**Kick-off: outdoor inspection patrol robot**

Integrators who equip industrial sites and campuses with patrol fleets are asking for a wheeled robot that walks a night round by itself, shows and records what it sees, and talks to people it meets. They add their own instruments and service the machine themselves. We plan 100 a year.

**Rounds**
- Patrol speed 1.2 m/s; eight hours on a charge at an average 120 W, 24 V system.
- Ramps of 1 in 12, door sills of 15 mm.
- Passes an 800 mm doorway and turns round in a 1.5 m corridor.
- Under 65 kg. One person must be able to push it clear when it is dead.

**Seeing and talking**
- Cameras at least 850 mm above the ground, looking all round and 25° up and down.
- For vans and low barriers it must bring itself down to 900 mm overall height. A hand in the way must stop that movement.
- A 10-inch touch screen for a standing visitor, with voice both ways.

**Customer interfaces**
- Up to 1 kg of extra sensor beside the cameras.
- Up to 5 kg on its back, on four M5 threads at 300 x 200 mm.
- Existing charging docks: their receiver, 186 x 166 x 51 mm, faces forward with its centre 176 mm above the ground.

**Safety and weather**
- Touching an obstacle anywhere across the front must stop the drive.
- Emergency stops to IEC 60947-5-1.
- People will lean on it: 80 N at camera height, from any side, must neither topple nor break it.
- IP54.

We build service robots in small series, with our own sheet-metal and machine shops. A dedicated mould is open to us only where two years' output justifies it.

## Design

**Wheels for a narrow corridor**

I budget 48 kg, but a tally of the pieces comes nearer 55 kg, so I size the drive for 55 kg plus 6 kg of customer equipment. On a 1 in 12 ramp that needs 61 x 9.81 / 12 = 50 N, plus about 12 N of rolling drag: 3.1 N m at each of two 200 mm wheels. A 15 mm sill is harder. A front wheel carries about 180 N, and its lever over the edge is √(100² − 85²) = 53 mm, so it needs 9.5 N m. An 8-inch hub motor rated 7 N m, with a 20 N m peak, covers both. At 690°/s it runs 1.2 m/s.

Four fixed driven wheels would be simple, but turning on the spot drags every tyre sideways. With 0.7 friction that takes about 7.7 N m per wheel, above the motor's rating, on every turn. Castors of 200 mm need a swivel circle at least that wide, and only 133 mm lies between chassis and skin. So two motors drive in front and two omni wheels follow, 480 mm behind. The robot turns about the middle of its front axle, and its furthest point, the rear stop button, sweeps a radius of about 670 mm.

On a rigid frame, one wheel on a sill can leave a drive wheel hanging. Each wheel therefore has a milled 6061 swing arm, 120 mm long, with a coil-over damper. The 18 N/mm spring acts at 85 mm, which gives 18 x (85/120)² = 9 N/mm at the wheel. Travel is 22 mm up and 8 mm down.

**A nose that feels its own charger**

The dock receiver has to face forward, and it stands 14 mm ahead of the bumper plates. A switched strip behind it would never be touched first. So receiver, lamps and plates all ride on one welded 4 mm bracket, held by eight rubber bobbins of 15 N/mm each. Two safety switches sit 0.5 mm behind it and trip after another 0.5 mm, so a central push of 120 N stops the drive.

The stroke is 12 mm, which absorbs ½ x 120 N/mm x 12² = 8.6 J in the middle, but only 0.8 J at the worst corner. At 1.2 m/s, 55 kg carries 40 J. Full speed is therefore allowed only where the lidar has seen 2 m free, and the robot slows to 0.15 m/s, or 0.6 J, for the last half metre.

**Getting the cameras up, and down again**

The head reaches 70 mm above its lenses. A fixed head with cameras at 850 mm would stand 920 mm high, over the 900 mm limit, so the height has to change. A telescope needs long sliding seals in the rain and a cable that pays out. A folding mast needs only rotary joints. Two posts swing back about an axis at 562 mm, and a second joint 230 mm up keeps the head level. The lenses stand at 968 mm upright, and the folded robot is 808 mm high.

Mast, head and payload ask for an estimated 18 N m at the fold axis, still to be measured. A self-locking worm gearmotor works through a 2:1 spur pair, with a friction limiter set to 20 N m, which slips at 40 N m about the fold axis. The worm holds the mast without current. Someone leaning backward on the head puts 80 x 0.406 = 32.5 N m on that axis. A limiter that slips at 30 N m would let the mast give way at 74 N; this one holds to 40 / 0.406 = 99 N. The pinion's teeth then carry 20 / 0.015 = 1,330 N, or 1,330 / (20 x 1.5 x 0.32) = 139 MPa at their roots, which hardened C45 bears easily. A forward push of 80 N rests on an 8 mm stop pin at 24 mm radius, where the drive already presses with up to 40 N m: 72.5 / 0.024 = 3,020 N, or 42 MPa over its 9 mm of engagement. The pin's bending has to be worked out.

The upper joint has a planetary gearmotor with a brake, 15 N m rated. Laid horizontal, head and payload need 2.5 x 9.81 x 0.176 = 4.3 N m; an 80 N push at the lenses needs 14 N m, and a payload ahead of the axis 0.8 more. That uses up the rating, so the brake's hold must be specified.

Pan is endless, on a capsule slip ring, because a cable loop would force the head to unwind in mid-round. Pan and tilt use the same 2 N m bus servo. Tilted 30° down, the 1 kg payload takes 0.86 N m with its centre between the cameras, and the rest holds the 1.5 kg head even with its centre 77 mm ahead of the axis.

Pressure pads on the backs of posts and arm covers, and under the crossbeam, stop the fold at 15 N and turn it back.

**Sheet, plate and print**

Chassis and skin are mostly 2 mm 5052 aluminium, laser-cut, bent or rolled, and welded. The sheets weigh some 11 kg; in steel of the same thickness they would add about 21 kg and break the 65 kg limit. The front panel slopes 46.5°, which turns the screen up to a standing reader. Spars, bearing blocks and the crossbeam's cheeks are milled 6061, because they carry the close bores for shafts and bearings.

Plinth, post shells, arm covers and crossbeam cover are printed in PA12 and painted. They have deep pockets and cross holes, and 100 sets a year carry no moulds for them. The head shell is the exception: it is drawn for a mould, in ASA, with 1° of draft and a slide for the face window. Whether 200 shells in two years pay for it needs a quote.

Wheels, dampers, gearmotors, servos, battery, lidar, screen and the sealed electronic units are bought.

**Leads, assembly, service**

Two trunk leads, power and USB, climb inside the left post and cross the upper joint through a 15 mm bore. A small hub board in the crossbeam and another in the head branch them out, so few wires have to twist. Motor leads leave through the hollow axles.

The chassis comes first, then the wheel corners, nose, electronics plate, mast and head. The shell follows, before battery, deck and front panel. Its roof window is open to the front, so it slides off again with the mast standing. The 8.2 kg battery draws out through a rear hatch on two rails.

**Check against the brief**

- Speed: met, 1.2 m/s. Run time: 25.6 V x 40 Ah / 120 W = 8.5 h from a new pack; the average draw is to be tested. Once age or cold takes 7% it falls short of eight, so a larger pack has to be worked out.
- Ramp: met on torque. Sill: met on torque, but it needs friction of about 0.6, which wet sills may not give. They are to be tested, and a run-up or larger wheels worked out.
- Doorway: met, 677 mm over antenna pod and horn. Corridor: met, about 1.34 m.
- Mass: met at about 55 kg, though 7 kg over my own budget. Pushing it dead: met, a rear button lifts both wheel brakes as long as it is held. A failed main battery would leave them on, so the release has a small battery of its own in the pack's case, good for 0.5 Ah / 0.6 A = 50 minutes. With the pack drawn out, the brakes stay on, so they need a release by hand as well.
- Camera height: met, 968 mm. View: met, endless pan and ±30°. Recording: the computer's storage has yet to be sized. Lowered height: met, 808 mm. Hand in the way: pads fitted, to be tested.
- Voice: four microphones face the visitor, but the horn loudspeaker faces left; it must move to the front unless tests show that he understands it. Screen: missed in part. The 10.1-inch monitor faces up to a standing reader, but its centre is only 463 mm above the ground, so he must stoop to touch it. Will the buyer accept that, or pay for a mast that carries it?
- Head payload: met. The torque suffices, and beside the cameras the tray has a flange on each flank with two M4 threads, 40 mm apart; without them a sensor would find no hold on the head. Screws close the holes drilled for them in the head shell, until a sensor's bracket goes under longer ones. Back payload: the threads are there, but the deck slopes 20.5°, and the folded posts lie only about 30 mm above its front threads. A taller instrument must stand clear, or the mast stays up. Can the buyer live with that?
- Dock: met at ride height, which the ring nuts on the springs must set; 5 kg on the back moves the receiver by less than 1 mm.
- Front contact: missed for anything that overhangs the nose, for anything lower than its bottom edge at 92 mm, such as a foot, which the tyres meet first, and for whatever meets the horn or an antenna pod out on the flanks. Elsewhere the nose is touched first: the bumper's wings reach out to the flanks, at least 6 mm ahead of the front panel, and a tip gives about 3 mm before its switch trips. Wings swept back from 215 mm would leave the panel's corners up to 15 mm ahead of them. The panel is not switched, so only the lidar guards it. Pressure pads on it must stop the drive too; their wiring and a guard for the screen have to be worked out. For low obstacles the nose needs a lip along its bottom edge; how far down it may reach over ramps and sills has to be worked out.
- Emergency stops: met only once the switches are ordered to IEC 60947-5-1, which the parts list does not yet ask. There are three buttons, each with a contact in both of two separate loops. Those on crossbeam and rear wall face rearward and would leave a person in front with only the nose, so the third sits on the front panel, 540 mm above the ground.
- Leaning: missed on a ramp and in the pan servo. Backward the mast holds to 99 N. For toppling, a forward push is the worst, with the weight an estimated 0.17 m behind the front axle. It tips at 55 x 9.81 x 0.17 / 0.968 = 95 N on rigid wheels. On its springs the nose dips and brings the weight forward, so whether it stands 80 N on the level has to be worked out. Nose down on a ramp it tips sooner: how far back the battery must move has to be worked out. In the pan drive, 80 N sideways at the face puts 8 N m on a servo that stalls at 4.4 N m. A slipping clutch set below that must protect it, with a zero sensor on the head's spindle, because the servo's encoder cannot see the slip; how both fit into the crossbeam has to be worked out. Breakage elsewhere is to be tested.
- IP54: to be tested. It rests on sealed units and on the gaskets round the mast. Crossbeam and head only shelter their varnished boards.

One more compromise: the posts hide about 27° of the lidar's view on each side, just behind abeam. The tail swings through there in a turn, so each flank needs a distance sensor. Control board and computer have no socket left for them: where they plug in, and where they must sit to see the tail's whole path, has to be worked out.

The model that follows does not yet have the front panel's pads and screen guard, the nose's lip, the battery's new size and place, the brakes' hand release, the pan clutch with its zero sensor, or the flanks' distance sensors. They hold up its release, and so do the buyer's answers on the screen and the back payload.

design.py (build123d, millimetres) builds the pieces and their assembly, and ends with product, the parts list, where each made piece names the folder of its shop programs. Its other words: bodies: what moves as one, the first standing still; joins: how the copies of a body hold; joints: a tree, each at 0 in the pose drawn; stops: copies that meet at the end of a range; loops: pins that close a linkage; couples: gears, screws, belts and cables; rolls: how it runs on the floor; springs: their two ends; cables: drawn only; order: each copy with the way it comes from, and how far; show: about six seconds of the product at work; along: threaded on before the wire is fixed; bends: pressed aside as the other moves; carries: the load of its use; yearly: how many are made in a year; spec: the ratings, loads, sizes and flows of such a product; drives: what moves each axis; tools: tool points with their payload. Part 1 of 6:

FILE: design.py
"""Wheeled patrol robot. Origin on the floor under the front axle; the nose points to -y, +x is the robot's left."""

from collections import namedtuple
from functools import cache
from math import acos, atan2, cos, degrees, hypot, pi, radians, sin, sqrt, tan

from build123d import *


def sind(angle):
    return sin(radians(angle))


def cosd(angle):
    return cos(radians(angle))


def tand(angle):
    return tan(radians(angle))


def ring_of(count, diameter, start=0):
    return [(diameter / 2 * cosd(start + k * 360 / count), diameter / 2 * sind(start + k * 360 / count)) for k in range(count)]


def corners(length, width, u=0, v=0):
    return [(u + a * length / 2, v + b * width / 2) for a in (-1, 1) for b in (-1, 1)]


def diagonal(length, width):
    return [(-length / 2, -width / 2), (length / 2, width / 2)]


def shifted(points, by):
    return [(u + by[0], v + by[1]) for u, v in points]


SIDES = (1, -1)  # left, right
X, Y, Z, NX, NY, NZ = (1, 0, 0), (0, 1, 0), (0, 0, 1), (-1, 0, 0), (0, -1, 0), (0, 0, -1)

# ---- Fasteners: ISO 261 pitches, ISO 273 clearance holes, holes for clinch nuts and standoffs, pilots for tapping screws
PITCH = {3: 0.5, 4: 0.7, 5: 0.8, 6: 1, 8: 1.25, 10: 1.5}
CLEAR = {2.9: 3.4, 3: 3.4, 3.5: 4, 4: 4.5, 5: 5.5, 6: 6.6}
CLINCH_HOLE, STANDOFF_HOLE = {4: 5.4, 5: 6.4, 6: 8.7}, {3: 4.2, 4: 7.1}
PILOT = {2.9: 2.3, 3.5: 2.8}
SINK_D = 2.24 * 4  # the head of an ISO 10642 M4
BEARING_6804, BEARING_6805, BEARING_6802 = (20, 32, 7), (25, 37, 7), (15, 24, 5)  # bore, outside, width
BEARING_6003, BEARING_6201 = (17, 35, 10), (12, 32, 10)
SEAT_FIT, SLIP_FIT = 0.01, 0.03  # off the shaft: in a bearing, in a hub
RING_PRESS = 0.015  # N7: off a housing's bore, for an outer ring
KEYED_D, KEY_W, KEY_L, KEYWAY_TO = 12, 4, 16, 7.8  # DIN 6885, 4 x 4 on a 12 mm shaft
LEAD_IN = 0.5
EDGE_BREAK = 0.3  # the formed panels are deburred by hand before they are coated
STOP_PIN_D, STOP_R, STOP_PLAY, DOWEL_D, DOWEL_HOLE = 8, 24, 0.1, 4, 8  # end stops: a pin in an arc slot; locating dowels and the depth of their holes
STOP_PIN_HOLE = STOP_PIN_D - 0.02  # reamed under size, so that every m6 pin is a press fit
GASKET_T, GASKET_SQUEEZED, THICK_GASKET_T, THICK_GASKET_SQUEEZED = 1.5, 1, 3, 2  # closed-cell foam
PIVOT_THREAD, SHOCK_THREAD, BATTERY_THREAD, CAP_THREAD, BLOCK_THREAD = 18, 14, 13, 14, 14  # depths of tapped holes
COVER_THREAD, PLINTH_THREAD, CHEEK_THREAD, YOKE_THREAD, PAN_GEAR_THREAD = 10, 8, 8, 8, 9

# ---- Wheels and suspension
WHEEL_R, WHEELBASE = 100, 480
DRIVE_X, OMNI_X = 223, 220  # the wheels' middle planes; the omni rollers pass 6 from their swing arms
TYRE_W, RIM_R, TREAD_BLOCKS = 54, 72, 48
COVER_R, COVER_FACE, COVER_T, COVER_BOSS_R, COVER_SCREWS = 74, 26, 4, 47, ring_of(6, 122, 27)
STATOR_R, STATOR_W, STATOR_TEETH, MAGNETS, MAGNET_R = 52.5, 24, 27, 30, 56
TOOTH_W, COIL_ENDS, FLUX_RING_T, RIM_THREAD = 5, ((37, 8.2), (49, 11)), 3.5, 9  # a coil's ends: radius, width
AXLE_D, AXLE_FLAT, AXLE_END = 16, 6.5, 152
BRAKE_R, BRAKE_FROM, BRAKE_TO = 50, -28, -19
ROLLER_PAIRS, OMNI_HUB_R, OMNI_HUB_W = 6, 47, 44
BIG_ROLLER, SMALL_ROLLER = (75, 54, 8), (87, 38, 5)  # radius of its axis, length, pin
ARM_L, ARM_W, ARM_X, PIVOT_Z, PIVOT_BOSS_R = 120, 36, 171, 110, 16
PIVOT_D, BUSH_D, BUSH_L, BUSH_FLANGE_D, BUSH_FLANGE = 12, 16, 15, 22, 1.8
PIVOT_SHOULDER, PIVOT_SEAT_X, SHOCK_SHOULDER = 70, 121, 40  # the bolts' shoulders reach into their bars
BUSH_PRESS, THRUST_WASHER = 0.05, (12.1, 18, 1)  # DIN 988
ARM_EAR, EAR_R, CLEVIS_W, SET_SCREW_ANGLE, SET_SCREW_L = (-85, 28), 10, 13, 22, 8
SET_SCREW = Plane(((ARM_W + CLEVIS_W) / 4, *ARM_EAR), X, (0, -cosd(SET_SCREW_ANGLE), sind(SET_SCREW_ANGLE)))
CAP_W, CAP_T, CAP_SCREWS = 32, 8, corners(16, 30)
DROOP, BUMP = 4, 10.5  # degrees of the arm
SHOCK_L, EYE_D, EYE_W, EYE_BORE, DAMPER_D = 120, 16, 11.8, 8, 22
SPRING_D, SPRING_WIRE, SPRING_COILS, SPRING_FREE, SPRING_L, SPRING_SEAT = 32, 4, 6.5, 85, 78, 20  # 18 N/mm
PIVOT_YS = (ARM_L, WHEELBASE - ARM_L)
SHOCK_YS, SHOCK_Z = (ARM_L + ARM_EAR[0], WHEELBASE - ARM_L - ARM_EAR[0]), PIVOT_Z + ARM_EAR[1] + SHOCK_L

# ---- Chassis
PLATE, PLATE_BEND = 2, 4  # sheet and inside radius
CHASSIS_X, NOSE_Y, STEP_Y, TAIL_Y = 150, -131, 84, 597
FLOOR_Z, NOSE_Z, BASE_Z = 85, 178, 305
CHASSIS_TOP = BASE_Z - PLATE
LIP_X, RAIL_X = 178, 165  # the sides' top flange and its row of nuts
PIVOT_BAR, SHOCK_BAR_D = 20, 16
SHOCK_BAR_X, SHOCK_SEAT_X = ARM_X - CLEVIS_W / 2, ARM_X + CLEVIS_W / 2 - SHOCK_SHOULDER  # between bar and bolt head the upper eye has the same room as the lower in its clevis
TUBE, TUBE_WALL, TUBE_VENT = 20, 2, 4  # of the bearers and the mast's frame
BEARER_X, BEARER_SCREW_X, BEARER_YS = 272, 262, (NOSE_Y + PLATE + TUBE / 2, TAIL_Y - PLATE - TUBE / 2)
LASHING_HOLE, LASHING_D = (-96, 200), 14
MOTOR_LEAD_HOLE, LAMP_LEAD_Y = (100, 45), -80
DRAIN_D, DRAIN_X, NOSE_DRAIN_Y, FLOOR_DRAIN_YS = 6, 135, -100, (150, 570)
GROMMET, LARGE_GROMMET, POD_GROMMET, TRUNK_GROMMET, BOX_GROMMET, PIN_BUSH = (10, 24), (30, 36), (8, 12), (14, 20), (4, 10), (10, 16)  # bore, hole
BATTERY_W, BATTERY_L, BATTERY_H, BATTERY_PLUG_Z = 250, 280, 118, 83
BATTERY_SOCKETS = {"dock": (-97, 20), "hand charger": (-60, 30), "switch": (20, 20), "release": (50, 20), "load": (90, 30)}  # x, size
BATTERY_HANDLE, GUIDE_PINS, GUIDE_PIN_L = (100, 38, 56), [(side * 70, 25) for side in SIDES], 20  # the handle's width, reach and height
ANGLE, ANGLE_WALL, ANGLE_X, ANGLE_FROM, ANGLE_Z = 25, 2, 128, 100, PIVOT_Z + PIVOT_BAR / 2  # the battery's rails
BATTERY_Y, BATTERY_Z = PIVOT_YS[1] + PIVOT_BAR / 2, ANGLE_Z + ANGLE_WALL  # its rear face and underside
PRESSURE_T, PRESSURE_X, PRESSURE_RISE = 2.5, 70, 45  # the pressure plate and its screws
BATTERY_SCREWS = [(side * PRESSURE_X, PIVOT_Z + PRESSURE_RISE - BATTERY_Z) for side in SIDES]
HATCH_Z, HATCH_OPENING, HATCH, HATCH_SCREWS = 174, (264, 144), (296, 160), corners(280, 100)
HANDLE_Z, HANDLE_CENTRES, HANDLE_H, HANDLE_FOOT, HANDLE_SEAT = 270, 235, 45, 26, 6
HANDLE_SCREWS = [(side * HANDLE_CENTRES / 2, 0) for side in SIDES]
CHARGE_SOCKET, SOCKET_D = (60, 31), 20

# ---- Nose: bracket and bumpers are one weldment, which floats before the chassis and carries receiver and lamps
NOSE_T, NOSE_BEND = 4, 5  # sheet and inside radius
BOBBIN_D, BOBBIN_L, BOBBIN_STUD_L, NOSE_STROKE = 15, 30, 10, 12
BRACKET_X, BRACKET_Y, NOSE_STOP_Y = 102, NOSE_Y - BOBBIN_L - NOSE_T, NOSE_Y - NOSE_STROKE  # the web's half width and face; where the bumpers' legs and the bracket's feet end
BRACKET_TOP, BRACKET_KNEE_X, BRACKET_FOOT_X, BRACKET_FOOT_Z = 280, 108, 184, 232  # the lamps' arms
BUMPER_Y, BUMPER_BOTTOM, BUMPER_TOP, BUMPER_KNEE, WING_L, WING_ANGLE, WING_R = -202, 92, 228, 250, 41, 32, 25  # ahead of the front panel right out to the flanks
BUMPER_BEAM, NUT_ACCESS, BOBBIN_XS, BOBBIN_ROWS = (20, 60), 10, (46, 70), 100
BUMPER_BEAM_Z = NOSE_Z - BUMPER_BEAM[1] / 2
BEAM_BOBBINS, WALL_BOBBINS = ([(side * x, BUMPER_BEAM_Z + up) for side in SIDES for x in BOBBIN_XS] for up in (0, BOBBIN_ROWS))
BOBBINS = BEAM_BOBBINS + WALL_BOBBINS
SWITCH_X, SWITCH_D, SWITCH_BACK, PLUNGER_GAP = 84, 12, 36, 0.5
SWITCHES = [(side * SWITCH_X, BUMPER_BEAM_Z + BOBBIN_ROWS / 2) for side in SIDES]  # midway between the bobbins' rows, so that a push high or low trips them alike
RECEIVER_Z, RECEIVER_W, RECEIVER_H, RECEIVER_SCREWS = 176, 186, 166, corners(169, 146)
RECEIVER_FLANGE, RECEIVER_SEAT, RECEIVER_BASE, RECEIVER_DEPTH, RECEIVER_LEAD_Z = 8, 5.5, 27, 51, 225
LAMP_X, LAMP_Z, LAMP_D, LAMP_L, BEZEL_L, LENS_D = 165, 249, 80, 64, 15, 56
LAMP_STUD, LAMP_STUD_L, BEZEL_THREAD, LENS_Z = 12, 14, 72, LAMP_L - 7

# ---- Shell
SKIN, SHELL_X, CORNER_R = 2, 285, 50
CREST_Y, CREST_Z, FRONT_SLOPE, TOP_SLOPE = 74, 583, 46.5, 20.5
REAR_Y, REAR_R, SKIRT_Z, SKIRT_KNEE, SKIRT_SLOPE = 603, 45, 130, 281, 19.5
SEAM, SEAM_GAP = 78, 1  # behind the front plane
WRAP_SCREW_DEPTH, WRAP_SCREW_TOP, WRAP_SCREW_BOTTOM = 61, 8, -349  # behind the front plane; up its slope from the crest
REAR_SCREW = (590, 354)
SCREEN_AT, SCREEN_W, SCREEN_H, SCREEN_PROUD, SCREEN_BODY = -165, 294, 192, 5, (272, 170, 32)
SCREEN_GLASS, SCREEN_ACTIVE, VESA = (256, 157), (217, 134), corners(75, 75)  # VESA 75
SCREEN_CLAMP_W, SCREEN_CLAMP_GAP, SCREEN_CLAMP_FOOT, SCREEN_CLAMP_FREE = 120, 6, 18, 8  # its width, the room beside the screen, a foot's reach; degrees that its legs are bent further than they sit
MIC_AT, MIC_PITCH, MIC_HOLE = -43, 35, 5
MIC_XS = [(k - 1.5) * MIC_PITCH for k in range(4)]
FRONT_STOP_AT = (-200, -60)  # x, and up the front slope from the crest
DECK_X, DECK_FROM, DECK_TO, DECK_T, LEDGE_IN, LEDGE_OUT = 262, 175, 518, 1.5, 20, 10
PAYLOAD_NUTS = corners(300, 200, 0, (DECK_FROM + DECK_TO) / 2)
DECK_SCREWS = [((DECK_X - 10) * (2 * i / 5 - 1), DECK_FROM + 10 + (DECK_TO - DECK_FROM - 20) * k / 3) for i in range(6) for k in range(4) if i in (0, 5) or k in (0, 3)]
POD_Y, POD_Z, POD_H, POD_FOOT, POD_R, ANTENNA_OUT = 438, 366, 89, (30, 66), 24, 23
POD_SCREWS, POD_LEAD_Z, ANTENNA_SCREW_Y = [(-17, 45), (17, 45)], 30, 11
ANTENNA_D, ANTENNA_TOP_D, ANTENNA_H = 46, 41, 45
HORN_AT, HORN_D, HORN_L, HORN_SCREWS = (126, 478), 86, 60, ring_of(3, 38, 90)
PANEL_Z, PANEL_XS, BUTTON_HOLE = 334, (-220, 220, 150, -150), 22.5  # stop, brake release, power, service port; IEC 60947-5-1 holes
PANEL_BARRELS = (38, 32, 32, 28)  # behind the wall
VENT_COUNT, VENT_PITCH, VENT = 17, 12, (5, 30)
FRONT = Plane((0, CREST_Y, CREST_Z), (1, 0, 0), (0, -sind(FRONT_SLOPE), cosd(FRONT_SLOPE)))
TOP = Plane((0, CREST_Y, CREST_Z), (1, 0, 0), (0, sind(TOP_SLOPE), cosd(TOP_SLOPE)))
SKIRT = Plane((0, SKIRT_KNEE, SKIRT_Z), (1, 0, 0), (0, sind(SKIRT_SLOPE), cosd(SKIRT_SLOPE)))
REAR = Plane((0, REAR_Y, 0), (-1, 0, 0), (0, 1, 0))

# ---- Mast
MAST_Y, FOLD_Z, SHOULDER_Z = 183, 562, 792
MAST_L = SHOULDER_Z - FOLD_Z
WALL = 2.5  # plastic covers
POST_X, POST_W, POST_D, POST_OVER, POST_R, PIVOT_CAP_D, PIVOT_CAP_HOLE = 135, 49, 68, 46, 28, 24, 20
ARM_COVER, ARM_COVER_Z, ARM_COVER_R = (49, 40.5, 190.5), 8, 26
ARM_COVER_SCREWS, TOWER_D, TOWER_H = (45, ARM_COVER[2] - 45), 14, 34
SPAR_T, SPAR_W, SPAR_WEB, SPAR_RIM, POST_SCREW_ZS = 12, 62, 3, 7, (18, 200)
STOP_PIN_ANGLE, HUB_NOTCH = 30, (45, 7, 17)  # the shoulder's stop; the cables' way out of a post: its length, from and to in y
STOP_PIN_AT = (STOP_R * cosd(STOP_PIN_ANGLE), STOP_R * sind(STOP_PIN_ANGLE))
PAD_W, PAD_T, POST_PAD, PAD_LEADS, PAD_HOLE = 45, 1, (26, 150), ((24, 40), (17, 32)), 8  # pressure pads: the post's from and to in z; its two leads
BEAM_PAD_T, BEAM_PAD_LEAD, BEAM_PAD_LINK_Y = 3, (109, 0), 9  # the crossbeam's pad, and where its lead passes the floor and the post's wall
PLINTH_TOP, PLINTH_FOOT, PLINTH_TOE, PLINTH_SCREW_Z, FOOT_GAP, SOLE_BAND = 22, -40, 12, -4, THICK_GASKET_SQUEEZED, 4
TOE_Y, TOE_TOP = -54, 17  # a toe ends so low that no finger gets between it and the folded post
SLOT_FRONT, SLOT_BACK, WINDOW_BACK, SLOT_GAP, WIPER_T, WIPER_LAP = -36, 45.5, 29.5, 1.5, 1, 10  # in the roof, from the fold axis
ROOF_STRIP, ROOF_STRIP_X = (80, 24), 235
PEDESTAL_W, LIDAR_TILT, LIDAR_NOSE, HOOD_END, HOOD_H, HOOD_TOP_W = 65, 15, (-77, 29), 112, 23, 38
LIDAR_W, LIDAR_H, LIDAR_DOME_R, LIDAR_SCREWS = 65, 60, 22.5, corners(48, 36)
LIDAR_CASE_SCREWS = corners(36, 55)
LIDAR_PLATE, LIDAR_PLATE_T, LIDAR_POST, LIDAR_POST_Y, LIDAR_DOWELS = (56, 52), 4, (30, 12), -59, [(side * 10.5, 0) for side in SIDES]
LIDAR_SOCKET_Z, LIDAR_ELBOW, LIDAR_LEG, LIDAR_LEG_TURN = 11, 30, 27, 40  # its right-angle plug
RAIL_FROM, RAIL_TO, UPRIGHT_Y, BRACE_Y, BRACE_LEAN = 95, 345, 140, 210, 30
RAIL_BOLT_YS, RAIL_ACCESS, BASE_SCREW_YS = (108, 332), 12, (-90, 555)
BRIDGE_Z, BRIDGE_T, BRIDGE_X, BRIDGE_FROM, BRIDGE_TO = 480, 10, 182, 118, 228
BRIDGE_WINDOWS = [(-106, -66, -46, 27), (-24, -4, -40, 27), (81, 106, -30, 27)]
BLOCK_X, BLOCK_T, BLOCK_W, BLOCK_OVER, BLOCK_SCREW_Y = 130, 14, 56, 19, 18
SHAFT_D, SHAFT_BODY_D, PIN_D, SPACER_D, SEAT_LIP_D = 20, 22, 6, 23, 28
FOLD_MODULE, FOLD_TEETH, PINION_TEETH, FOLD_FACE, PINION_FACE, BACKLASH = 1.5, 40, 20, 20, 22, 0.06
FOLD_RANGE, SHOULDER_RANGE, TILT_RANGE, CRANK_T, CRANK_X = 90, (-30, 90), 30, 14, 115
FOLD_HUB_D, FOLD_HUB_L, FLAG_ANGLE, FLAG_L, FLAG_R = 36, 16, 45, 50, 26
FOLD_CENTRES = FOLD_MODULE * (FOLD_TEETH + PINION_TEETH) / 2
FLAG_X = -(FOLD_FACE + FOLD_HUB_L) / 2
WORM_X, WORM_W, WORM_R, WORM_CENTRES, WORM_MOTOR_D, WORM_MOTOR_L, WORM_SCREWS = 16, 46, 30, 25, 38, 105, corners(56, 68, 39, -12)
LIMITER_SPRING, LIMITER_NUT = (31.5, 3.5), (28, 8)  # its torque limiter's disc springs and setting nut: diameter, length
WORM_SOLE, SHIM_T = (5, 73, -52, 30), 1  # the gearmotor's foot: from and to in x, then in y
SENSOR_X, SENSOR_GAP, SENSOR_BACK, SENSOR_SCREWS = -32, 0.8, 25, [(-48, -14), (-48, 14)]
STUB_FLANGE_D, STUB_FLANGE, STUB_SCREWS, STUB_END, CABLE_BORE = 42, 4, ring_of(4, 33, 45), 121, 15
BEAM_X, BEAM_FRONT, BEAM_BACK, BEAM_UNDERSIDE, BEAM_TOP, BEAM_CHAMFER = 134, -48.5, 47, -39, 61, (37, 41)
BEAM_BOTTOM = BEAM_UNDERSIDE + BEAM_PAD_T  # cover and floor end on the pad
NECK_W, NECK_BACK, NECK_TOP, DOCK_CAMERA_D, DOCK_CAMERA_THREAD = 77, 54, 104, 24, 16
CHEEK_FRONT, CHEEK_BACK, CHEEK_TOP, CHEEK_SCREW_YS, BEAM_PLATE_T, BEAM_FLOOR_T = -31, BEAM_BACK - WALL, 32, (-4, 33), 6, 2
SHOULDER_DRIVE_D, SHOULDER_DRIVE_L, SHOULDER_SCREWS = 62, 95, ring_of(4, 46, 45)
BEAM_HUB_AT, MAST_STOP_AT, TRUNK_HOLE, TRUNK_TIE_Z, TIE_H = (54, 9), (84, 12), (135, -45), 125, 10

# ---- Head
HEAD_Y, HEAD_Z, TILT_DROP = 186, 968, 31  # the pan axis; the eyes' height; the tilt axis lies so far below it that the chin clears the neck's corners
TILT_Z, TILT_STOP_R, TILT_STOP_L = HEAD_Z - TILT_DROP, 25, 12
PAN_MODULE, PAN_TEETH, PAN_FACE, PAN_GEAR_Z, PAN_GEAR_SCREWS = 1, 36, 6, 835, ring_of(4, 19.5, 45)
PAN_CENTRES, PAN_BACKLASH = PAN_MODULE * PAN_TEETH, 0.04
PAN_HOUSING_Z, PAN_HOUSING_L, PAN_HOUSING_D, PAN_FLANGE_D, PAN_FLANGE = 846, 42, 45, 64, 7
PAN_SCREWS, PAN_DOWELS = ([(27.5 * cosd(a), 27.5 * sind(a)) for a in angles] for angles in ((60, 120, 240, 300), (150, 210)))
DOWEL_SLOT = (5, DOWEL_D + 0.05)  # the second dowel only keeps the housing from turning: its slot points at the first
PAN_LIFT, PAN_FOOT_BORE, PAN_FOOT_FLAT = PAN_HOUSING_Z - SHOULDER_Z - CHEEK_TOP - BEAM_PLATE_T, 42, 18.5  # the housing's foot, open toward the pinion
SLIP_RING_D, SLIP_RING_L, SLIP_RING_SCREWS, ROTOR_D, ROTOR_L = 12.5, 26, ring_of(3, 18, 180), 5, 8
SPINDLE_BORE, SPINDLE_HEAD_D, SPINDLE_SHOULDER_D, YOKE_Z, YOKE_SCREWS = 14, 44, 28.5, 905, ring_of(4, 32, 45)
YOKE_X, YOKE_W, YOKE_T, YOKE_PILOT, HORN_PILOT_HOLE, TILT_FLANGE = 58, 40, 4, 20, 6.1, 3
SERVO, SERVO_AXIS, SERVO_EARS, HORN_FACE, SERVO_HORN_SCREWS = (40, 20, 38), 10, corners(48, 10, 10, 0), 11, ring_of(4, 14, 45)
TILT_STUB_SCREWS, TILT_HOUSING_SCREWS, TILT_HOLE, TILT_BEARING_X = ring_of(4, 26.5, 45), ring_of(3, 44, 90), 34, 67
HEAD_X, HEAD_FRONT, HEAD_BACK, HEAD_BOTTOM, HEAD_TOP, HEAD_R, HEAD_CHIN_R, HEAD_EDGE_R = 120.5, -99.5, 100.5, -67, 69.5, 17, 12, 2
DRAFT, INSIDE_R = 1, 0.8  # of the head's shell, the one cover whose mould pays within two years
FACE_X, FACE_BOTTOM, FACE_TOP, FACE_T, FACE_R, FACE_LAP = 108, -61, 57, 3, 5, 6
EYE_X, EYE_R, ARC_W, ARC_GAP = 58, 41, 6, 12
EYE_BOARD_D, EYE_BOARD_HOLE, EYE_BOARD_SCREWS, EYE_PLUG, EYE_STANDOFF_L = 89, 48, ring_of(3, 60, 90), (-19, 26), 6
LENS_HOOD = (25, 33, 11)  # bore, outside, length; it keeps the eyes' light off the lens
CAMERA_SCREWS, BULKHEAD_Y, TRAY_X, TRAY_LIP_Z = [(-14, -14), (14, 14)], -83, 115, -5
WELL_X, WELL_CHEEK_T, WELL_EAVE, WELL_KNEE, WELL_RIDGE = 65, 4, -27, (40, -22), (16, 28)
HEAD_SCREWS, HEAD_HUB_AT = corners(180, 30, 0, -30), 29.5  # the hub's middle, behind the hood's knee
HEAD_FLANGE, HEAD_THREADS = (32, 30), [[(-side * 65, z) for z in (-20, 20)] for side in SIDES]  # for an extra sensor: the flanges' reach and half height; the threads on each flank
DISC_D, DISC_T, DISC_SCREWS = 80, 14, ring_of(3, 56, 90)
BOARD_T = 1.6

# ---- Electronics
Unit = namedtuple("Unit", "at size screws plugs fins feet", defaults=(0, True))  # plugs: how many on the front and on the back
UNITS = {  # on the base plate
    "Computer": Unit((0, 5), (160, 110, 55), corners(150, 100), (0, 8), 19),
    "Converter": Unit((-227, -62), (80, 74, 32), diagonal(70, 64), (0, 2), 9),
    "Supply fuses": Unit((-237, 47), (66, 40, 30), diagonal(56, 30), (1, 3)),
    "Router": Unit((230, 15), (80, 110, 30), diagonal(70, 100), (2, 4)),
    "Amplifier": Unit((215, 400), (60, 70, 22), diagonal(50, 60), (2, 1)),
    "RTK receiver": Unit((70, 520), (80, 60, 25), diagonal(70, 50), (3, 0)),
    "Contactor": Unit((-85, 275), (60, 50, 56), diagonal(50, 40), (2, 2)),
    "Branch fuses": Unit((-15, 270), (60, 40, 30), diagonal(50, 30), (3, 0)),
    "Fuse box": Unit((60, 275), (70, 50, 36), diagonal(60, 40), (1, 3)),
}
FOOT_W, FOOT_T = 12, 2.5  # the notch over a unit's foot, and the foot
WHEEL_DRIVER = Unit((0, 10), (150, 97, 31), corners(130, 77), (5, 0), 17, False)  # on the nose floor
HUB, HUB_SCREWS, HUB_STANDOFF_L = (100, 48), corners(60, 38), 6  # one board, used in the crossbeam and in the head
HUB_PLUGS = {"uplink": (-44, 11), "rail": (-43, -8), "shoulder": (42, -10), "downlink": (44, 10), "servo": (13, 19),
             "right camera": (-19, -19), "left camera": (-8, -19), "right eye": (9, -19), "left eye": (18, -19)}
PLUG_H = 7  # where a lead leaves its plug, above a board
BOX_AT, BOX, BOX_WALL, BOX_RIM, BOX_LEAD_Z, BOX_FEET = (-75, 430), (136, 108, 43), 2, 6, 32, [(0, -60), (0, 60)]  # round the control board
LID_SCREWS, ENTRY_FLANGE = corners(146, 90), 13
UNIT_SCREWS = [screw for unit in UNITS.values() for screw in shifted(unit.screws, unit.at)] + shifted(BOX_FEET, BOX_AT)
BOARD, BOARD_Z, STATUS_LED, LIGHT_PIPE_D, BOARD_SCREWS = (120, 80), 10, (19, 0), 4, corners(110, 70) + [(0, -22), (0, 22)]
BOARD_PLUGS = dict(zip(("right lamp", "fan", "lower limit", "right bumper", "upper limit", "contactor", "supply", "rear stop", "wheel driver", "fold CAN", "left bumper", "computer CAN", "left lamp", "mast stop"),
                       [(u, v) for v in (-32, 32) for u in range(-45, 46, 15)]))
FAN_AT, FAN, FAN_SCREWS = (-230, 260), (80, 25), corners(71.5, 71.5)
TIES_ACROSS, TIES_ALONG = [(-15, 340), (0, 175), (220, 245), (150, 445)], [(-94, 100), (-94, 190), (-42, 130), (-251, 140), (223, 115), (260, 330)]
BASE_LEAD_HOLES, DRIVER_WINDOW = [(-110, -80), (110, -80), (90, 430)], (-82, 82, -106, -54)


# ======== Sketches and features that many pieces share


def facing(point, way, x_dir=None):
    """A place whose z points that way."""
    return Location(Plane(origin=point, x_dir=x_dir, z_dir=way))


def outline(points, plane=Plane.XY):
    """A closed sketch through the points; a third number rounds that corner."""
    ends = []
    for before, corner, after in zip([points[-1], *points], points, [*points[1:], points[0]]):
        here = Vector(corner[:2])
        if len(corner) < 3:
            ends.append([here])
            continue
        back, on = (Vector(before[:2]) - here).normalized(), (Vector(after[:2]) - here).normalized()
        half, radius = acos(back.dot(on)) / 2, corner[2]
        ends.append([here + back * radius / tan(half), here + (back + on).normalized() * radius * (1 / sin(half) - 1), here + on * radius / tan(half)])
    with BuildSketch(plane) as sketch:
        with BuildLine():
            for this, following in zip(ends, [*ends[1:], ends[0]]):
                if len(this) == 3:
                    ThreePointArc(*this)
                if (this[-1] - following[0]).length > 1e-6:
                    Line(this[-1], following[0])
        make_face()
    return sketch.sketch


def rounded(u0, u1, v0, v1, radius, plane=Plane.XY):
    return outline([(u0, v0, radius), (u1, v0, radius), (u1, v1, radius), (u0, v1, radius)], plane)


def bent(points, thickness, radius, plane):
    """The section of a bent sheet: the metal lies left of the line through the points. radius is the inside one."""
    ways = [(Vector(b) - Vector(a)).normalized() for a, b in zip(points, points[1:])]
    lefts = [Vector(-way.Y, way.X) for way in ways]
    near, far = [points[0]], [tuple(Vector(points[0]) + lefts[0] * thickness)[:2]]
    for k, point in enumerate(points[1:-1]):
        turns_left = ways[k].cross(ways[k + 1]).Z > 0
        other = Vector(point) + (lefts[k] + lefts[k + 1]) * thickness / (1 + lefts[k].dot(lefts[k + 1]))
        near.append((*point, radius + thickness * turns_left))
        far.append((other.X, other.Y, radius + thickness * (not turns_left)))
    return outline([*near, points[-1], tuple(Vector(points[-1]) + lefts[-1] * thickness)[:2], *far[::-1]], plane)


def circles(plane, points, diameter):
    with BuildSketch(plane) as sketch:
        with Locations(*points):
            Circle(diameter / 2)
    return sketch.sketch


def at_x(x):
    """Sketch plane (y, z), facing +x."""
    return Plane.YZ.offset(x)


def at_y(y):
    """Sketch plane (x, z), facing -y."""
    return Plane.XZ.offset(-y)


def at_z(z):
    return Plane.XY.offset(z)


def block(x0, x1, y0, y1, z0, z1, mode=Mode.ADD):
    with Locations(((x0 + x1) / 2, (y0 + y1) / 2, (z0 + z1) / 2)):
        Box(abs(x1 - x0), abs(y1 - y0), abs(z1 - z0), mode=mode)


def bosses(plane, points, diameter, length):
    extrude(circles(plane, points, diameter), amount=length)


def holes(plane, points, diameter, depth):
    """Holes from the plane along its normal; a negative depth goes the other way."""
    extrude(circles(plane, points, diameter), amount=depth, mode=Mode.SUBTRACT)


def stop_slot(plane, radius, start, end, more=0):
    """For a stop pin that swings from one angle to the other, and meets the slot's ends there."""
    short = degrees(STOP_PLAY / radius)
    with BuildSketch(plane) as slot:
        SlotArc(Edge.make_circle(radius, start_angle=start + short, end_angle=end - short), STOP_PIN_D + 2 * (STOP_PLAY + more))
    return slot.sketch


def tapped(plane, points, thread, depth):
    """Blind tapped holes, drilled three pitches deeper than the thread."""
    way, core = (1 if depth > 0 else -1), (thread - PITCH[thread]) / 2
    drilled = depth + way * 3 * PITCH[thread]
    with BuildPart(mode=Mode.PRIVATE) as hole:
        turned([(0, 0), (thread / 2, 0), (thread / 2, depth), (core, depth), (core, drilled), (0, drilled + way * core / tand(59))])
    add([plane.location * Pos(*point) * hole.part for point in points], mode=Mode.SUBTRACT)


def turned(profile, mode=Mode.ADD):
    """A revolve about z of the half section (radius, z)."""
    revolve(outline(profile, Plane.XZ), Axis.Z, mode=mode)


def tube(bore, outside, z0, z1):
    turned([(bore / 2, z0), (outside / 2, z0), (outside / 2, z1), (bore / 2, z1)])


def lead_in(part, radius, size=LEAD_IN, at=None):
    """Chamfers the circular edges of that radius (those whose centres pass the test at)."""
    edges = [e for e in part.edges().filter_by(GeomType.CIRCLE) if abs(e.radius - radius) < 1e-3 and e.is_closed and (at is None or at(e.arc_center))]
    chamfer(edges, size)


def break_edges(part, thickness):
    """Chamfers the outline and the windows of a formed sheet, on both faces. Round holes stay as cut."""
    skins = [face for face in part.faces() if 2 * face.area / face.outer_wire().length > 1.2 * thickness]
    edges = [edge for face in skins for edge in face.edges() if not edge.is_closed]
    chamfer([edge for edge in edges if edges.count(edge) == 1], EDGE_BREAK)


def lean(height):
    """What a drafted wall comes in by."""
    return height * tand(DRAFT)


def round_inside_corners(moulding):
    normals = {}
    for face in moulding.faces():
        for edge in face.edges():
            normals.setdefault(edge, []).append(face.normal_at(edge @ 0.5))
    creases = {edge: ways[0] - ways[-1] for edge, ways in normals.items() if ways[0].get_angle(ways[-1]) > 10}
    fillet([edge for edge, step in creases.items() if moulding.part.is_inside(edge @ 0.5 + step * 0.05)], INSIDE_R)


def spur(module, teeth, backlash=BACKLASH):
    """Involute teeth, 20 degrees, with a tooth on +x."""
    pitch = module * teeth / 2
    base, tip, root = pitch * cosd(20), pitch + module, pitch - 1.25 * module
    involute = lambda r: tan(acos(base / r)) - acos(base / r)
    half = lambda r: pi / 2 / teeth - backlash / 2 / pitch + involute(pitch) - involute(max(r, base))
    radii = [max(base, root) + (tip - max(base, root)) * k / 4 for k in range(5)]
    spot = lambda r, turn: (r * cos(turn), r * sin(turn))
    with BuildSketch(mode=Mode.PRIVATE) as tooth:
        with BuildLine():
            for way in SIDES:
                Spline([spot(r, way * half(r)) for r in radii])
            ThreePointArc(spot(tip, -half(tip)), spot(tip, 0), spot(tip, half(tip)))
            Polyline(spot(radii[0], -half(radii[0])), spot(root - 1, -half(radii[0])), spot(root - 1, half(radii[0])), spot(radii[0], half(radii[0])))
        make_face()
    with BuildSketch() as sketch:
        Circle(root)
        with PolarLocations(0, teeth):
            add(tooth.sketch)
    return sketch.sketch


def seen_from(frame, plane):
    """The plane in the coordinates of a piece that is built on frame."""
    return Plane(frame.location.inverse() * plane.location)


def top_z(y):
    return CREST_Z - (y - CREST_Y) * tand(TOP_SLOPE)


def along_top(y):
    return (y - CREST_Y) / cosd(TOP_SLOPE)


def behind_front(up, depth):
    """(y, z) of the place so far up the front slope from the crest, and so far behind it."""
    return tuple(FRONT.from_local_coords((0, up, -depth)))[1:]


def seam_meets(plane, depth):
    """(y, z) where a line that runs so far behind the front panel meets the plane."""
    start = FRONT.from_local_coords((0, 0, -depth))
    return behind_front((plane.origin - start).dot(plane.z_dir) / FRONT.y_dir.dot(plane.z_dir), depth)


WRAP_SCREWS = [behind_front(up, WRAP_SCREW_DEPTH) for up in (WRAP_SCREW_TOP, WRAP_SCREW_BOTTOM)]
ROOF_SEAM = along_top(seam_meets(TOP, SEAM)[0])


def shock_span(swing):
    """Across and down from the upper eye to the lower, with the arm swung up by so many degrees."""
    y, z = ARM_EAR
    return y * cosd(swing) + z * sind(swing) - y, z + SHOCK_L - z * cosd(swing) + y * sind(swing)


SHOCK_OUT, SHOCK_IN = hypot(*shock_span(-DROOP)) - SHOCK_L, SHOCK_L - hypot(*shock_span(BUMP))
SHOCK_LEAN = [degrees(atan2(*shock_span(swing))) for swing in (-DROOP, BUMP)]


# ======== Standard parts


def hex_socket(z, across, depth):
    with BuildSketch(at_z(z)) as socket:
        RegularPolygon(across / 2, 6, major_radius=False)
    extrude(socket.sketch, amount=-depth, mode=Mode.SUBTRACT)


@cache
def make_cap_screw(d, length):
    """ISO 4762."""
    head = {3: 5.5, 4: 7, 5: 8.5, 6: 10}[d]
    with BuildPart() as screw:
        turned([(0, -length), (0.38 * d, -length), (d / 2, 0.12 * d - length), (d / 2, 0), (head / 2, 0), (head / 2, 0.9 * d), (0.45 * head, d), (0, d)])
        hex_socket(d, max(2.5, d - 1), 0.55 * d)
    return screw.part


@cache
def make_button_screw(d, length):
    """ISO 7380."""
    head = {3: 5.7, 4: 7.6, 5: 9.5, 6: 10.5}[d]
    with BuildPart() as screw:
        turned([(0, -length), (0.38 * d, -length), (d / 2, 0.12 * d - length), (d / 2, 0), (head / 2, 0), (head / 2, 0.08 * d), (0.38 * head, 0.55 * d, 0.5 * d), (0, 0.55 * d)])
        hex_socket(0.55 * d, {3: 2, 4: 2.5, 5: 3, 6: 4}[d], 0.33 * d)
    return screw.part


@cache
def make_countersunk_screw(d, length):
    """ISO 10642."""
    with BuildPart() as screw:
        turned([(0, -length), (0.4 * d, -length), (d / 2, 0.1 * d - length), (d / 2, -0.62 * d), (1.12 * d, 0), (0, 0)])
        hex_socket(0, 0.625 * d, 0.44 * d)
    return screw.part


@cache
def make_tapping_screw(d, length):
    """ISO 7049 pan head."""
    with BuildPart() as screw:
        turned([(0, -length), (0.1 * d, -length), (d / 2, 0.8 * d - length), (d / 2, 0), (0.95 * d, 0), (0.95 * d, 0.48 * d), (0.62 * d, 0.83 * d), (0, 0.83 * d)])
    return screw.part


@cache
def make_set_screw(d, length):
    """ISO 4026."""
    with BuildPart() as screw:
        turned([(0, -length), (0.38 * d, -length), (d / 2, 0.12 * d - length), (d / 2, 0), (0, 0)])
        hex_socket(0, d / 2, 0.6 * d)
    return screw.part


@cache
def make_shoulder_bolt(d, length, thread, thread_l, head, head_l):
    """ISO 7379; its origin is where the shoulder seats."""
    with BuildPart() as bolt:
        r = (d - SLIP_FIT) / 2
        turned([(0, -thread_l), (thread / 2 - 0.8, -thread_l), (thread / 2, 0.8 - thread_l), (thread / 2, 0), (r, 0), (r, length), (head / 2, length), (head / 2, length + head_l), (0, length + head_l)])
        hex_socket(length + head_l, d / 2, head_l / 2)
    return bolt.part


@cache
def make_nut(d, across, height):
    with BuildPart() as nut:
        with BuildSketch():
            RegularPolygon(across / 2, 6, major_radius=False)
            Circle(d / 2, mode=Mode.SUBTRACT)
        extrude(amount=height)
    return nut.part


@cache
def make_clinch_nut(d):
    body, height = {4: (7.9, 2), 5: (8.7, 2), 6: (11, 4)}[d]
    with BuildPart() as nut:
        tube(d, body, 0, height)
        tube(d, CLINCH_HOLE[d], -0.9, 0)
    return nut.part


@cache
def make_ring(bore, outside, length):
    """A washer, spacer or standoff."""
    with BuildPart() as ring:
        tube(bore, outside, 0, length)
    return ring.part


@cache
def make_dowel(d, length):
    """ISO 2338."""
    with BuildPart() as pin:
        Cylinder(d / 2, length, align=(Align.CENTER, Align.CENTER, Align.MIN))
        chamfer(pin.edges().filter_by(GeomType.CIRCLE), d / 10)
    return pin.part


@cache
def make_spring_pin(d, length):
    """ISO 8752, as it sits in its hole."""
    with BuildPart() as pin:
        tube(0.6 * d, d, 0, length)
        lead_in(pin, d / 2, d / 10)
        block(0, d, -0.3, 0.3, 0, length, Mode.SUBTRACT)
    return pin.part


def make_inner_ring(bore, outside, width):
    return make_ring(bore, bore + 0.32 * (outside - bore), width)


def make_outer_ring(bore, outside, width):
    return make_ring(bore + 0.32 * (outside - bore) + 0.1, outside, width)


@cache
def make_grommet(bore, hole, sheet=PLATE, slit=False):
    """The cone at the bottom is pushed through the sheet. A slit one goes round its lead after the plug has passed the hole."""
    with BuildPart() as grommet:
        r = hole / 2
        turned([(bore / 2, -2), (r - 0.5, -2), (r + 0.8, 0), (r, 0), (r, sheet), (r + 2, sheet), (r + 2, sheet + 2, 1), (bore / 2, sheet + 2)])
        if slit:
            block(0, hole, -0.1, 0.1, -2, sheet + 2, Mode.SUBTRACT)
    return grommet.part


@cache
def make_sleeve(bore, outside, length):
    """Lines a hollow stub, from its collar at z = 0. It is slit, to go round the leads after their plugs have passed."""
    with BuildPart() as sleeve:
        turned([(bore / 2, -1.5), (outside / 2 + 2, -1.5), (outside / 2 + 2, 0), (outside / 2 + 0.1, 0), (outside / 2 + 0.1, length), (bore / 2, length)])
        block(0, outside, -0.1, 0.1, -1.5, length, Mode.SUBTRACT)
    return sleeve.part


@cache
def make_cable_tie():
    """On its self-adhesive mount; the cable runs along x."""
    with BuildPart() as tie:
        extrude(rounded(-9.5, 9.5, -9.5, 9.5, 2), amount=1.5)
        block(-4, 4, -3.5, 3.5, 0, 4)
        extrude(circles(Plane.YZ, [(0, TIE_H)], 13.5), amount=2, both=True)
        holes(at_x(-4), [(0, TIE_H)], 11, 8)
    return tie.part


def plug(place, size):
    """A keyed plug in its socket; the cable leaves its end at the place, along z."""
    with Locations(place):
        Box(0.7 * size, 0.6 * size, 0.5 * size, align=(Align.CENTER, Align.CENTER, Align.MAX))
        with Locations((0, 0.3 * size, -0.1 * size)):
            Box(0.2 * size, 0.2 * size, 0.4 * size, align=(Align.CENTER, Align.CENTER, Align.MAX))


# ======== Chassis


@cache
def make_chassis_pan():
    """Front wall, nose floor, step, battery floor and rear wall in one strip."""
    inner = CHASSIS_X - PLATE
    with BuildPart() as pan:
        path = [(NOSE_Y, CHASSIS_TOP), (NOSE_Y, NOSE_Z), (STEP_Y, NOSE_Z), (STEP_Y, FLOOR_Z), (TAIL_Y, FLOOR_Z), (TAIL_Y, CHASSIS_TOP)]
        extrude(bent(path, PLATE, PLATE_BEND, Plane.YZ), amount=inner, both=True)
        holes(at_y(NOSE_Y), WALL_BOBBINS, CLINCH_HOLE[4], -PLATE)
        holes(at_y(NOSE_Y), SWITCHES, SWITCH_D + 0.5, -PLATE)
        holes(at_y(NOSE_Y), [(0, RECEIVER_LEAD_Z)], GROMMET[1], -PLATE)
        holes(at_z(NOSE_Z), shifted(WHEEL_DRIVER.screws, WHEEL_DRIVER.at), CLEAR[4], PLATE)
        holes(at_z(NOSE_Z), [(side * MOTOR_LEAD_HOLE[0], MOTOR_LEAD_HOLE[1]) for side in SIDES], GROMMET[1], PLATE)
        holes(at_z(NOSE_Z), [(side * DRAIN_X, NOSE_DRAIN_Y) for side in SIDES], DRAIN_D, PLATE)
        holes(at_z(FLOOR_Z), [(side * DRAIN_X, y) for side in SIDES for y in FLOOR_DRAIN_YS], DRAIN_D, PLATE)
        holes(at_y(STEP_Y), shifted(GUIDE_PINS, (0, BATTERY_Z)), PIN_BUSH[1], -PLATE)
        (width, height), sill = HATCH_OPENING, ANGLE_X - ANGLE - 5
        half = [(sill, HATCH_Z - height / 2, 3), (sill, ANGLE_Z, 2), (width / 2, ANGLE_Z, 3), (width / 2, HATCH_Z + height / 2, 3)]
        extrude(outline(half + [(-x, z, r) for x, z, r in half[::-1]], at_y(TAIL_Y)), amount=PLATE, mode=Mode.SUBTRACT)  # its steps carry the battery's rails
        holes(at_y(TAIL_Y), shifted(HANDLE_SCREWS, (0, HANDLE_Z)), CLINCH_HOLE[6], PLATE)
        holes(at_y(TAIL_Y), [(u, HATCH_Z + v) for u, v in HATCH_SCREWS], CLINCH_HOLE[4], PLATE)
    return pan.part


@cache
def make_chassis_side_left(deburred=True):
    bend = PLATE + PLATE_BEND
    with BuildPart() as side:
        extrude(bent([(0, FLOOR_Z), (0, CHASSIS_TOP - PLATE), (LIP_X - CHASSIS_X, CHASSIS_TOP - PLATE)], PLATE, PLATE_BEND, at_y(TAIL_Y)), amount=TAIL_Y - NOSE_Y)
        front, rear, seat = BEARER_YS[0] + TUBE / 2, BEARER_YS[1] - TUBE / 2, CHASSIS_TOP - TUBE
        (depth, height), heel = BUMPER_BEAM, PLATE + 1
        lug = [(NOSE_Y, NOSE_Z - height), (NOSE_Y + depth + heel, NOSE_Z - height, heel), (NOSE_Y + depth + heel, NOSE_Z, bend)]  # carries the bumper beam
        edge = [(front, CHASSIS_TOP + 1), (front, seat), (NOSE_Y, seat), *lug, (STEP_Y, NOSE_Z, PLATE_BEND), (STEP_Y, FLOOR_Z, bend), (TAIL_Y, FLOOR_Z, bend), (TAIL_Y, seat), (rear, seat), (rear, CHASSIS_TOP + 1)]
        extrude(outline(edge, Plane.YZ), amount=50, both=True, mode=Mode.INTERSECT)
        holes(Plane.YZ, [(y, PIVOT_Z) for y in PIVOT_YS], PIVOT_D + 0.4, -PLATE)
        holes(Plane.YZ, [(y, SHOCK_Z) for y in SHOCK_YS], SHOCK_BAR_D + 0.2, -PLATE)
        holes(Plane.YZ, [LASHING_HOLE], LASHING_D, -PLATE)
        holes(Plane.YZ, [(LAMP_LEAD_Y, LAMP_Z)], GROMMET[1], -PLATE)
        holes(at_z(CHASSIS_TOP), [(RAIL_X - CHASSIS_X, y) for y in RAIL_BOLT_YS + BASE_SCREW_YS], CLINCH_HOLE[6], -PLATE)
        if deburred:
            break_edges(side, PLATE)
    return side.part


def mirrored(part):
    with BuildPart() as other:
        add(part)
        mirror(about=Plane.YZ, mode=Mode.REPLACE)
    return other.part


@cache
def make_chassis_side_right(deburred=True):
    return mirrored(make_chassis_side_left(deburred))


@cache
def make_pivot_bar():
    """Each pivot bolt's shoulder lies in a reamed socket and seats on its flat floor, so that its thread takes no bending."""
    end = CHASSIS_X - PLATE
    with BuildPart() as bar:
        Box(2 * end, PIVOT_BAR, PIVOT_BAR)
        for side in SIDES:
            holes(at_x(side * PIVOT_SEAT_X), [(0, 0)], PIVOT_D, side * (end - PIVOT_SEAT_X))
            tapped(at_x(side * PIVOT_SEAT_X), [(0, 0)], 10, -side * PIVOT_THREAD)
        tapped(at_y(PIVOT_BAR / 2), [(side * PRESSURE_X, 0) for side in SIDES], 6, BATTERY_THREAD)
    return bar.part


@cache
def make_shock_bar():
    """With sockets like the pivot bar's."""
    with BuildPart() as bar:
        Cylinder(SHOCK_BAR_D / 2, 2 * SHOCK_BAR_X, rotation=(0, 90, 0))
        for side in SIDES:
            holes(at_x(side * SHOCK_SEAT_X), [(0, 0)], EYE_BORE, side * (SHOCK_BAR_X - SHOCK_SEAT_X))
            tapped(at_x(side * SHOCK_SEAT_X), [(0, 0)], 6, -side * SHOCK_THREAD)
    return bar.part


def tube_section(plane, width=TUBE, height=TUBE):
    with BuildSketch(plane) as section:
        Rectangle(width, height)
        Rectangle(width - 2 * TUBE_WALL, height - 2 * TUBE_WALL, mode=Mode.SUBTRACT)
    return section.sketch


BEARER_SCREWS = [(side * BEARER_SCREW_X, 0) for side in SIDES]

@cache
def make_bearer():
    """Across each end of the chassis, out to the tabs that carry the shell."""
    with BuildPart() as bearer:
        extrude(tube_section(Plane.YZ), amount=BEARER_X, both=True)
        holes(at_z(TUBE / 2), BEARER_SCREWS, CLINCH_HOLE[5], -TUBE_WALL)
    return bearer.part


RAIL_HALF = (TAIL_Y - 0.5 - ANGLE_FROM) / 2


@cache
def make_battery_rail():
    """An angle from the hatch's sill over both pivot bars; it carries the pack and guides its side."""
    with BuildPart() as rail:
        extrude(outline([(0, 0), (ANGLE, 0), (ANGLE, ANGLE_WALL), (ANGLE_WALL, ANGLE_WALL), (ANGLE_WALL, ANGLE), (0, ANGLE)], Plane.XZ), amount=RAIL_HALF, both=True)
    return rail.part


@cache
def make_rear_handle():
    """To push and lift by; it stands out further than the buttons, and keeps them off a wall."""
    inner, outer = (HANDLE_CENTRES - HANDLE_FOOT) / 2, (HANDLE_CENTRES + HANDLE_FOOT) / 2
    with BuildPart() as handle:
        half = [(inner, HANDLE_H - 15, 12), (inner, 0), (outer, 0), (outer, HANDLE_H, 24)]
        extrude(outline(half + [(-p[0], *p[1:]) for p in half[::-1]], Plane.XZ), amount=HANDLE_FOOT / 2, both=True)
        fillet([edge for edge in handle.edges() if abs(edge.center().Y) > 1 and edge.center().Z > 1], 5)
        holes(Plane.XY, HANDLE_SCREWS, CLEAR[6], HANDLE_SEAT)
        holes(at_z(HANDLE_SEAT), HANDLE_SCREWS, 11, HANDLE_H)
    return handle.part


@cache
def make_base_plate(deburred=True):
    """Lid of the chassis, floor of the electronics bay and splash guard. Its four tabs, at the bearers' ends, carry the shell."""
    front_x, rear_x, bend = SHELL_X - 2 * SKIN, SHELL_X - SKIN, PLATE + PLATE_BEND
    (front_y, front_z), (rear_y, rear_z) = WRAP_SCREWS[1], REAR_SCREW
    nose, tail, front_tab, rear_tab, relief = front_y - 11, rear_y + 9, 40, 60, 4
    with BuildPart() as plate:
        half = [(front_x - bend, nose), (front_x - bend, nose + front_tab), (front_x - bend - 2, nose + front_tab), (front_x - bend - 2, nose + front_tab + relief), (front_x - 1, nose + front_tab + relief, 2),
                (front_x - 1, tail - rear_tab - relief, 2), (rear_x - bend - 2, tail - rear_tab - relief), (rear_x - bend - 2, tail - rear_tab), (rear_x - bend, tail - rear_tab), (rear_x - bend, tail)]
        extrude(outline(half + [(-p[0], *p[1:]) for p in half[::-1]]), amount=PLATE)
        with BuildPart(mode=Mode.PRIVATE) as tabs:
            extrude(bent([(front_x, front_z - CHASSIS_TOP - 9), (front_x, PLATE), (front_x - bend - 1, PLATE)], PLATE, PLATE_BEND, at_y(nose)), amount=-front_tab)
            extrude(bent([(rear_x - bend - 1, 0), (rear_x, 0), (rear_x, rear_z - CHASSIS_TOP + 9)], PLATE, PLATE_BEND, at_y(tail)), amount=rear_tab)
            holes(at_x(front_x), [(front_y, front_z - CHASSIS_TOP)], CLINCH_HOLE[5], -PLATE)
            holes(at_x(rear_x), [(rear_y, rear_z - CHASSIS_TOP)], CLINCH_HOLE[5], -PLATE)
            mirror(about=Plane.YZ)
        add(tabs.part)
        holes(Plane.XY, [(side * RAIL_X, y) for side in SIDES for y in RAIL_BOLT_YS + BASE_SCREW_YS], CLEAR[6], PLATE)
        holes(Plane.XY, [(x, y) for x, _ in BEARER_SCREWS for y in BEARER_YS], CLEAR[5], PLATE)
        holes(Plane.XY, UNIT_SCREWS, CLINCH_HOLE[4], PLATE)
        holes(Plane.XY, shifted(FAN_SCREWS, FAN_AT), CLEAR[4], PLATE)
        extrude(rounded(*DRIVER_WINDOW, 8), amount=PLATE, mode=Mode.SUBTRACT)  # over the wheel driver's sockets; it comes out this way
        holes(Plane.XY, [FAN_AT], FAN[0] - 6, PLATE)
        holes(Plane.XY, BASE_LEAD_HOLES, LARGE_GROMMET[1], PLATE)
        if deburred:
            break_edges(plate, PLATE)
    return plate.part


@cache
def make_pressure_plate():
    """Ties the battery's tail to the rear pivot bar."""
    with BuildPart() as plate:
        extrude(rounded(-PRESSURE_X - 15, PRESSURE_X + 15, -11, PRESSURE_RISE + 12, 6), amount=PRESSURE_T)
        holes(Plane.XY, [(side * PRESSURE_X, v) for side in SIDES for v in (0, PRESSURE_RISE)], CLEAR[6], PRESSURE_T)
    return plate.part


@cache
def make_battery_hatch():
    with BuildPart() as hatch:
        with BuildSketch():
            RectangleRounded(*HATCH, 8)
        extrude(amount=SKIN)
        holes(Plane.XY, HATCH_SCREWS, CLEAR[4], SKIN)
        holes(Plane.XY, [CHARGE_SOCKET], SOCKET_D + 0.4, SKIN)
    return hatch.part


BATTERY_PLUGS = {name: facing((x, size / 2, BATTERY_PLUG_Z), Y, NX) for name, (x, size) in BATTERY_SOCKETS.items()}


@cache
def make_battery():
    """About the foot of its rear face. Two guide pins run into rubber bushes and hold its nose down."""
    width, reach, height = BATTERY_HANDLE
    with BuildPart() as pack:
        extrude(rounded(-BATTERY_W / 2, BATTERY_W / 2, 0, BATTERY_H, 8, at_y(0)), amount=BATTERY_L)
        bosses(at_y(-BATTERY_L), GUIDE_PINS, PIN_BUSH[0], GUIDE_PIN_L)
        chamfer(pack.edges().group_by(Axis.Y)[0], 3)
        extrude(bent([(width / 2, 0), (width / 2, reach), (-width / 2, reach), (-width / 2, 0)], 8, 6, at_z(height)), amount=6, both=True)
        holes(at_y(0), BATTERY_SCREWS, 6, 12)
        for name, place in BATTERY_PLUGS.items():
            plug(place, BATTERY_SOCKETS[name][1])
    return pack.part


# ======== Suspension


@cache
def make_swing_arm():
    """About its pivot, reaching to -y. The axle lies in the groove underneath."""
    axle_z, r, (ear_y, ear_z) = WHEEL_R - PIVOT_Z, PIVOT_BOSS_R, ARM_EAR
    tip = -ARM_L - 24
    with BuildPart() as arm:
        edge = [(r, -r, r), (r, r, r), (ear_y + 30, r, 20), (ear_y + EAR_R, ear_z + EAR_R, EAR_R), (ear_y - EAR_R, ear_z + EAR_R, EAR_R), (ear_y - 22, 8, 12), (tip, 8, 6), (tip, -r, 2)]
        extrude(outline(edge, Plane.YZ), amount=ARM_W / 2, both=True)
        with BuildSketch(Plane.YZ):
            with Locations((-ARM_L, axle_z - 10)):
                SlotCenterToCenter(20, AXLE_D, rotation=90)
            with Locations((-56, 0)):
                SlotCenterToCenter(44, 18)
        extrude(amount=ARM_W / 2, both=True, mode=Mode.SUBTRACT)
        holes(at_x(-ARM_W / 2), [(0, 0)], BUSH_D, ARM_W)
        holes(at_x(-ARM_W / 2), [ARM_EAR], EYE_BORE, ARM_W)
        holes(SET_SCREW, [(0, 0)], 4, 2 * EAR_R)
        lead_in(arm, BUSH_D / 2)
        lead_in(arm, EYE_BORE / 2)
        block(-CLEVIS_W / 2, CLEVIS_W / 2, tip, 0, r + 1, ear_z + EAR_R, Mode.SUBTRACT)
        tapped(at_z(-r), shifted(CAP_SCREWS, (0, -ARM_L)), 6, CAP_THREAD)
    return arm.part


@cache
def make_pivot_bush():
    """Its bore closes by about 0.04 when it is pressed in; it has its size as turned"""
    with BuildPart() as bush:
        r = (BUSH_D + BUSH_PRESS) / 2
        turned([(PIVOT_D / 2 + 0.04, -BUSH_L), (r - LEAD_IN, -BUSH_L), (r, 1 - BUSH_L), (r, 0), (BUSH_FLANGE_D / 2, 0), (BUSH_FLANGE_D / 2, BUSH_FLANGE), (PIVOT_D / 2 + 0.34, BUSH_FLANGE), (PIVOT_D / 2 + 0.04, BUSH_FLANGE - 0.3)])
    return bush.part


@cache
def make_axle_cap():
    with BuildPart() as cap:
        with BuildSketch():
            RectangleRounded(CAP_W, 48, 4)
        extrude(amount=CAP_T)
        holes(Plane.XY, CAP_SCREWS, CLEAR[6], CAP_T)
    return cap.part
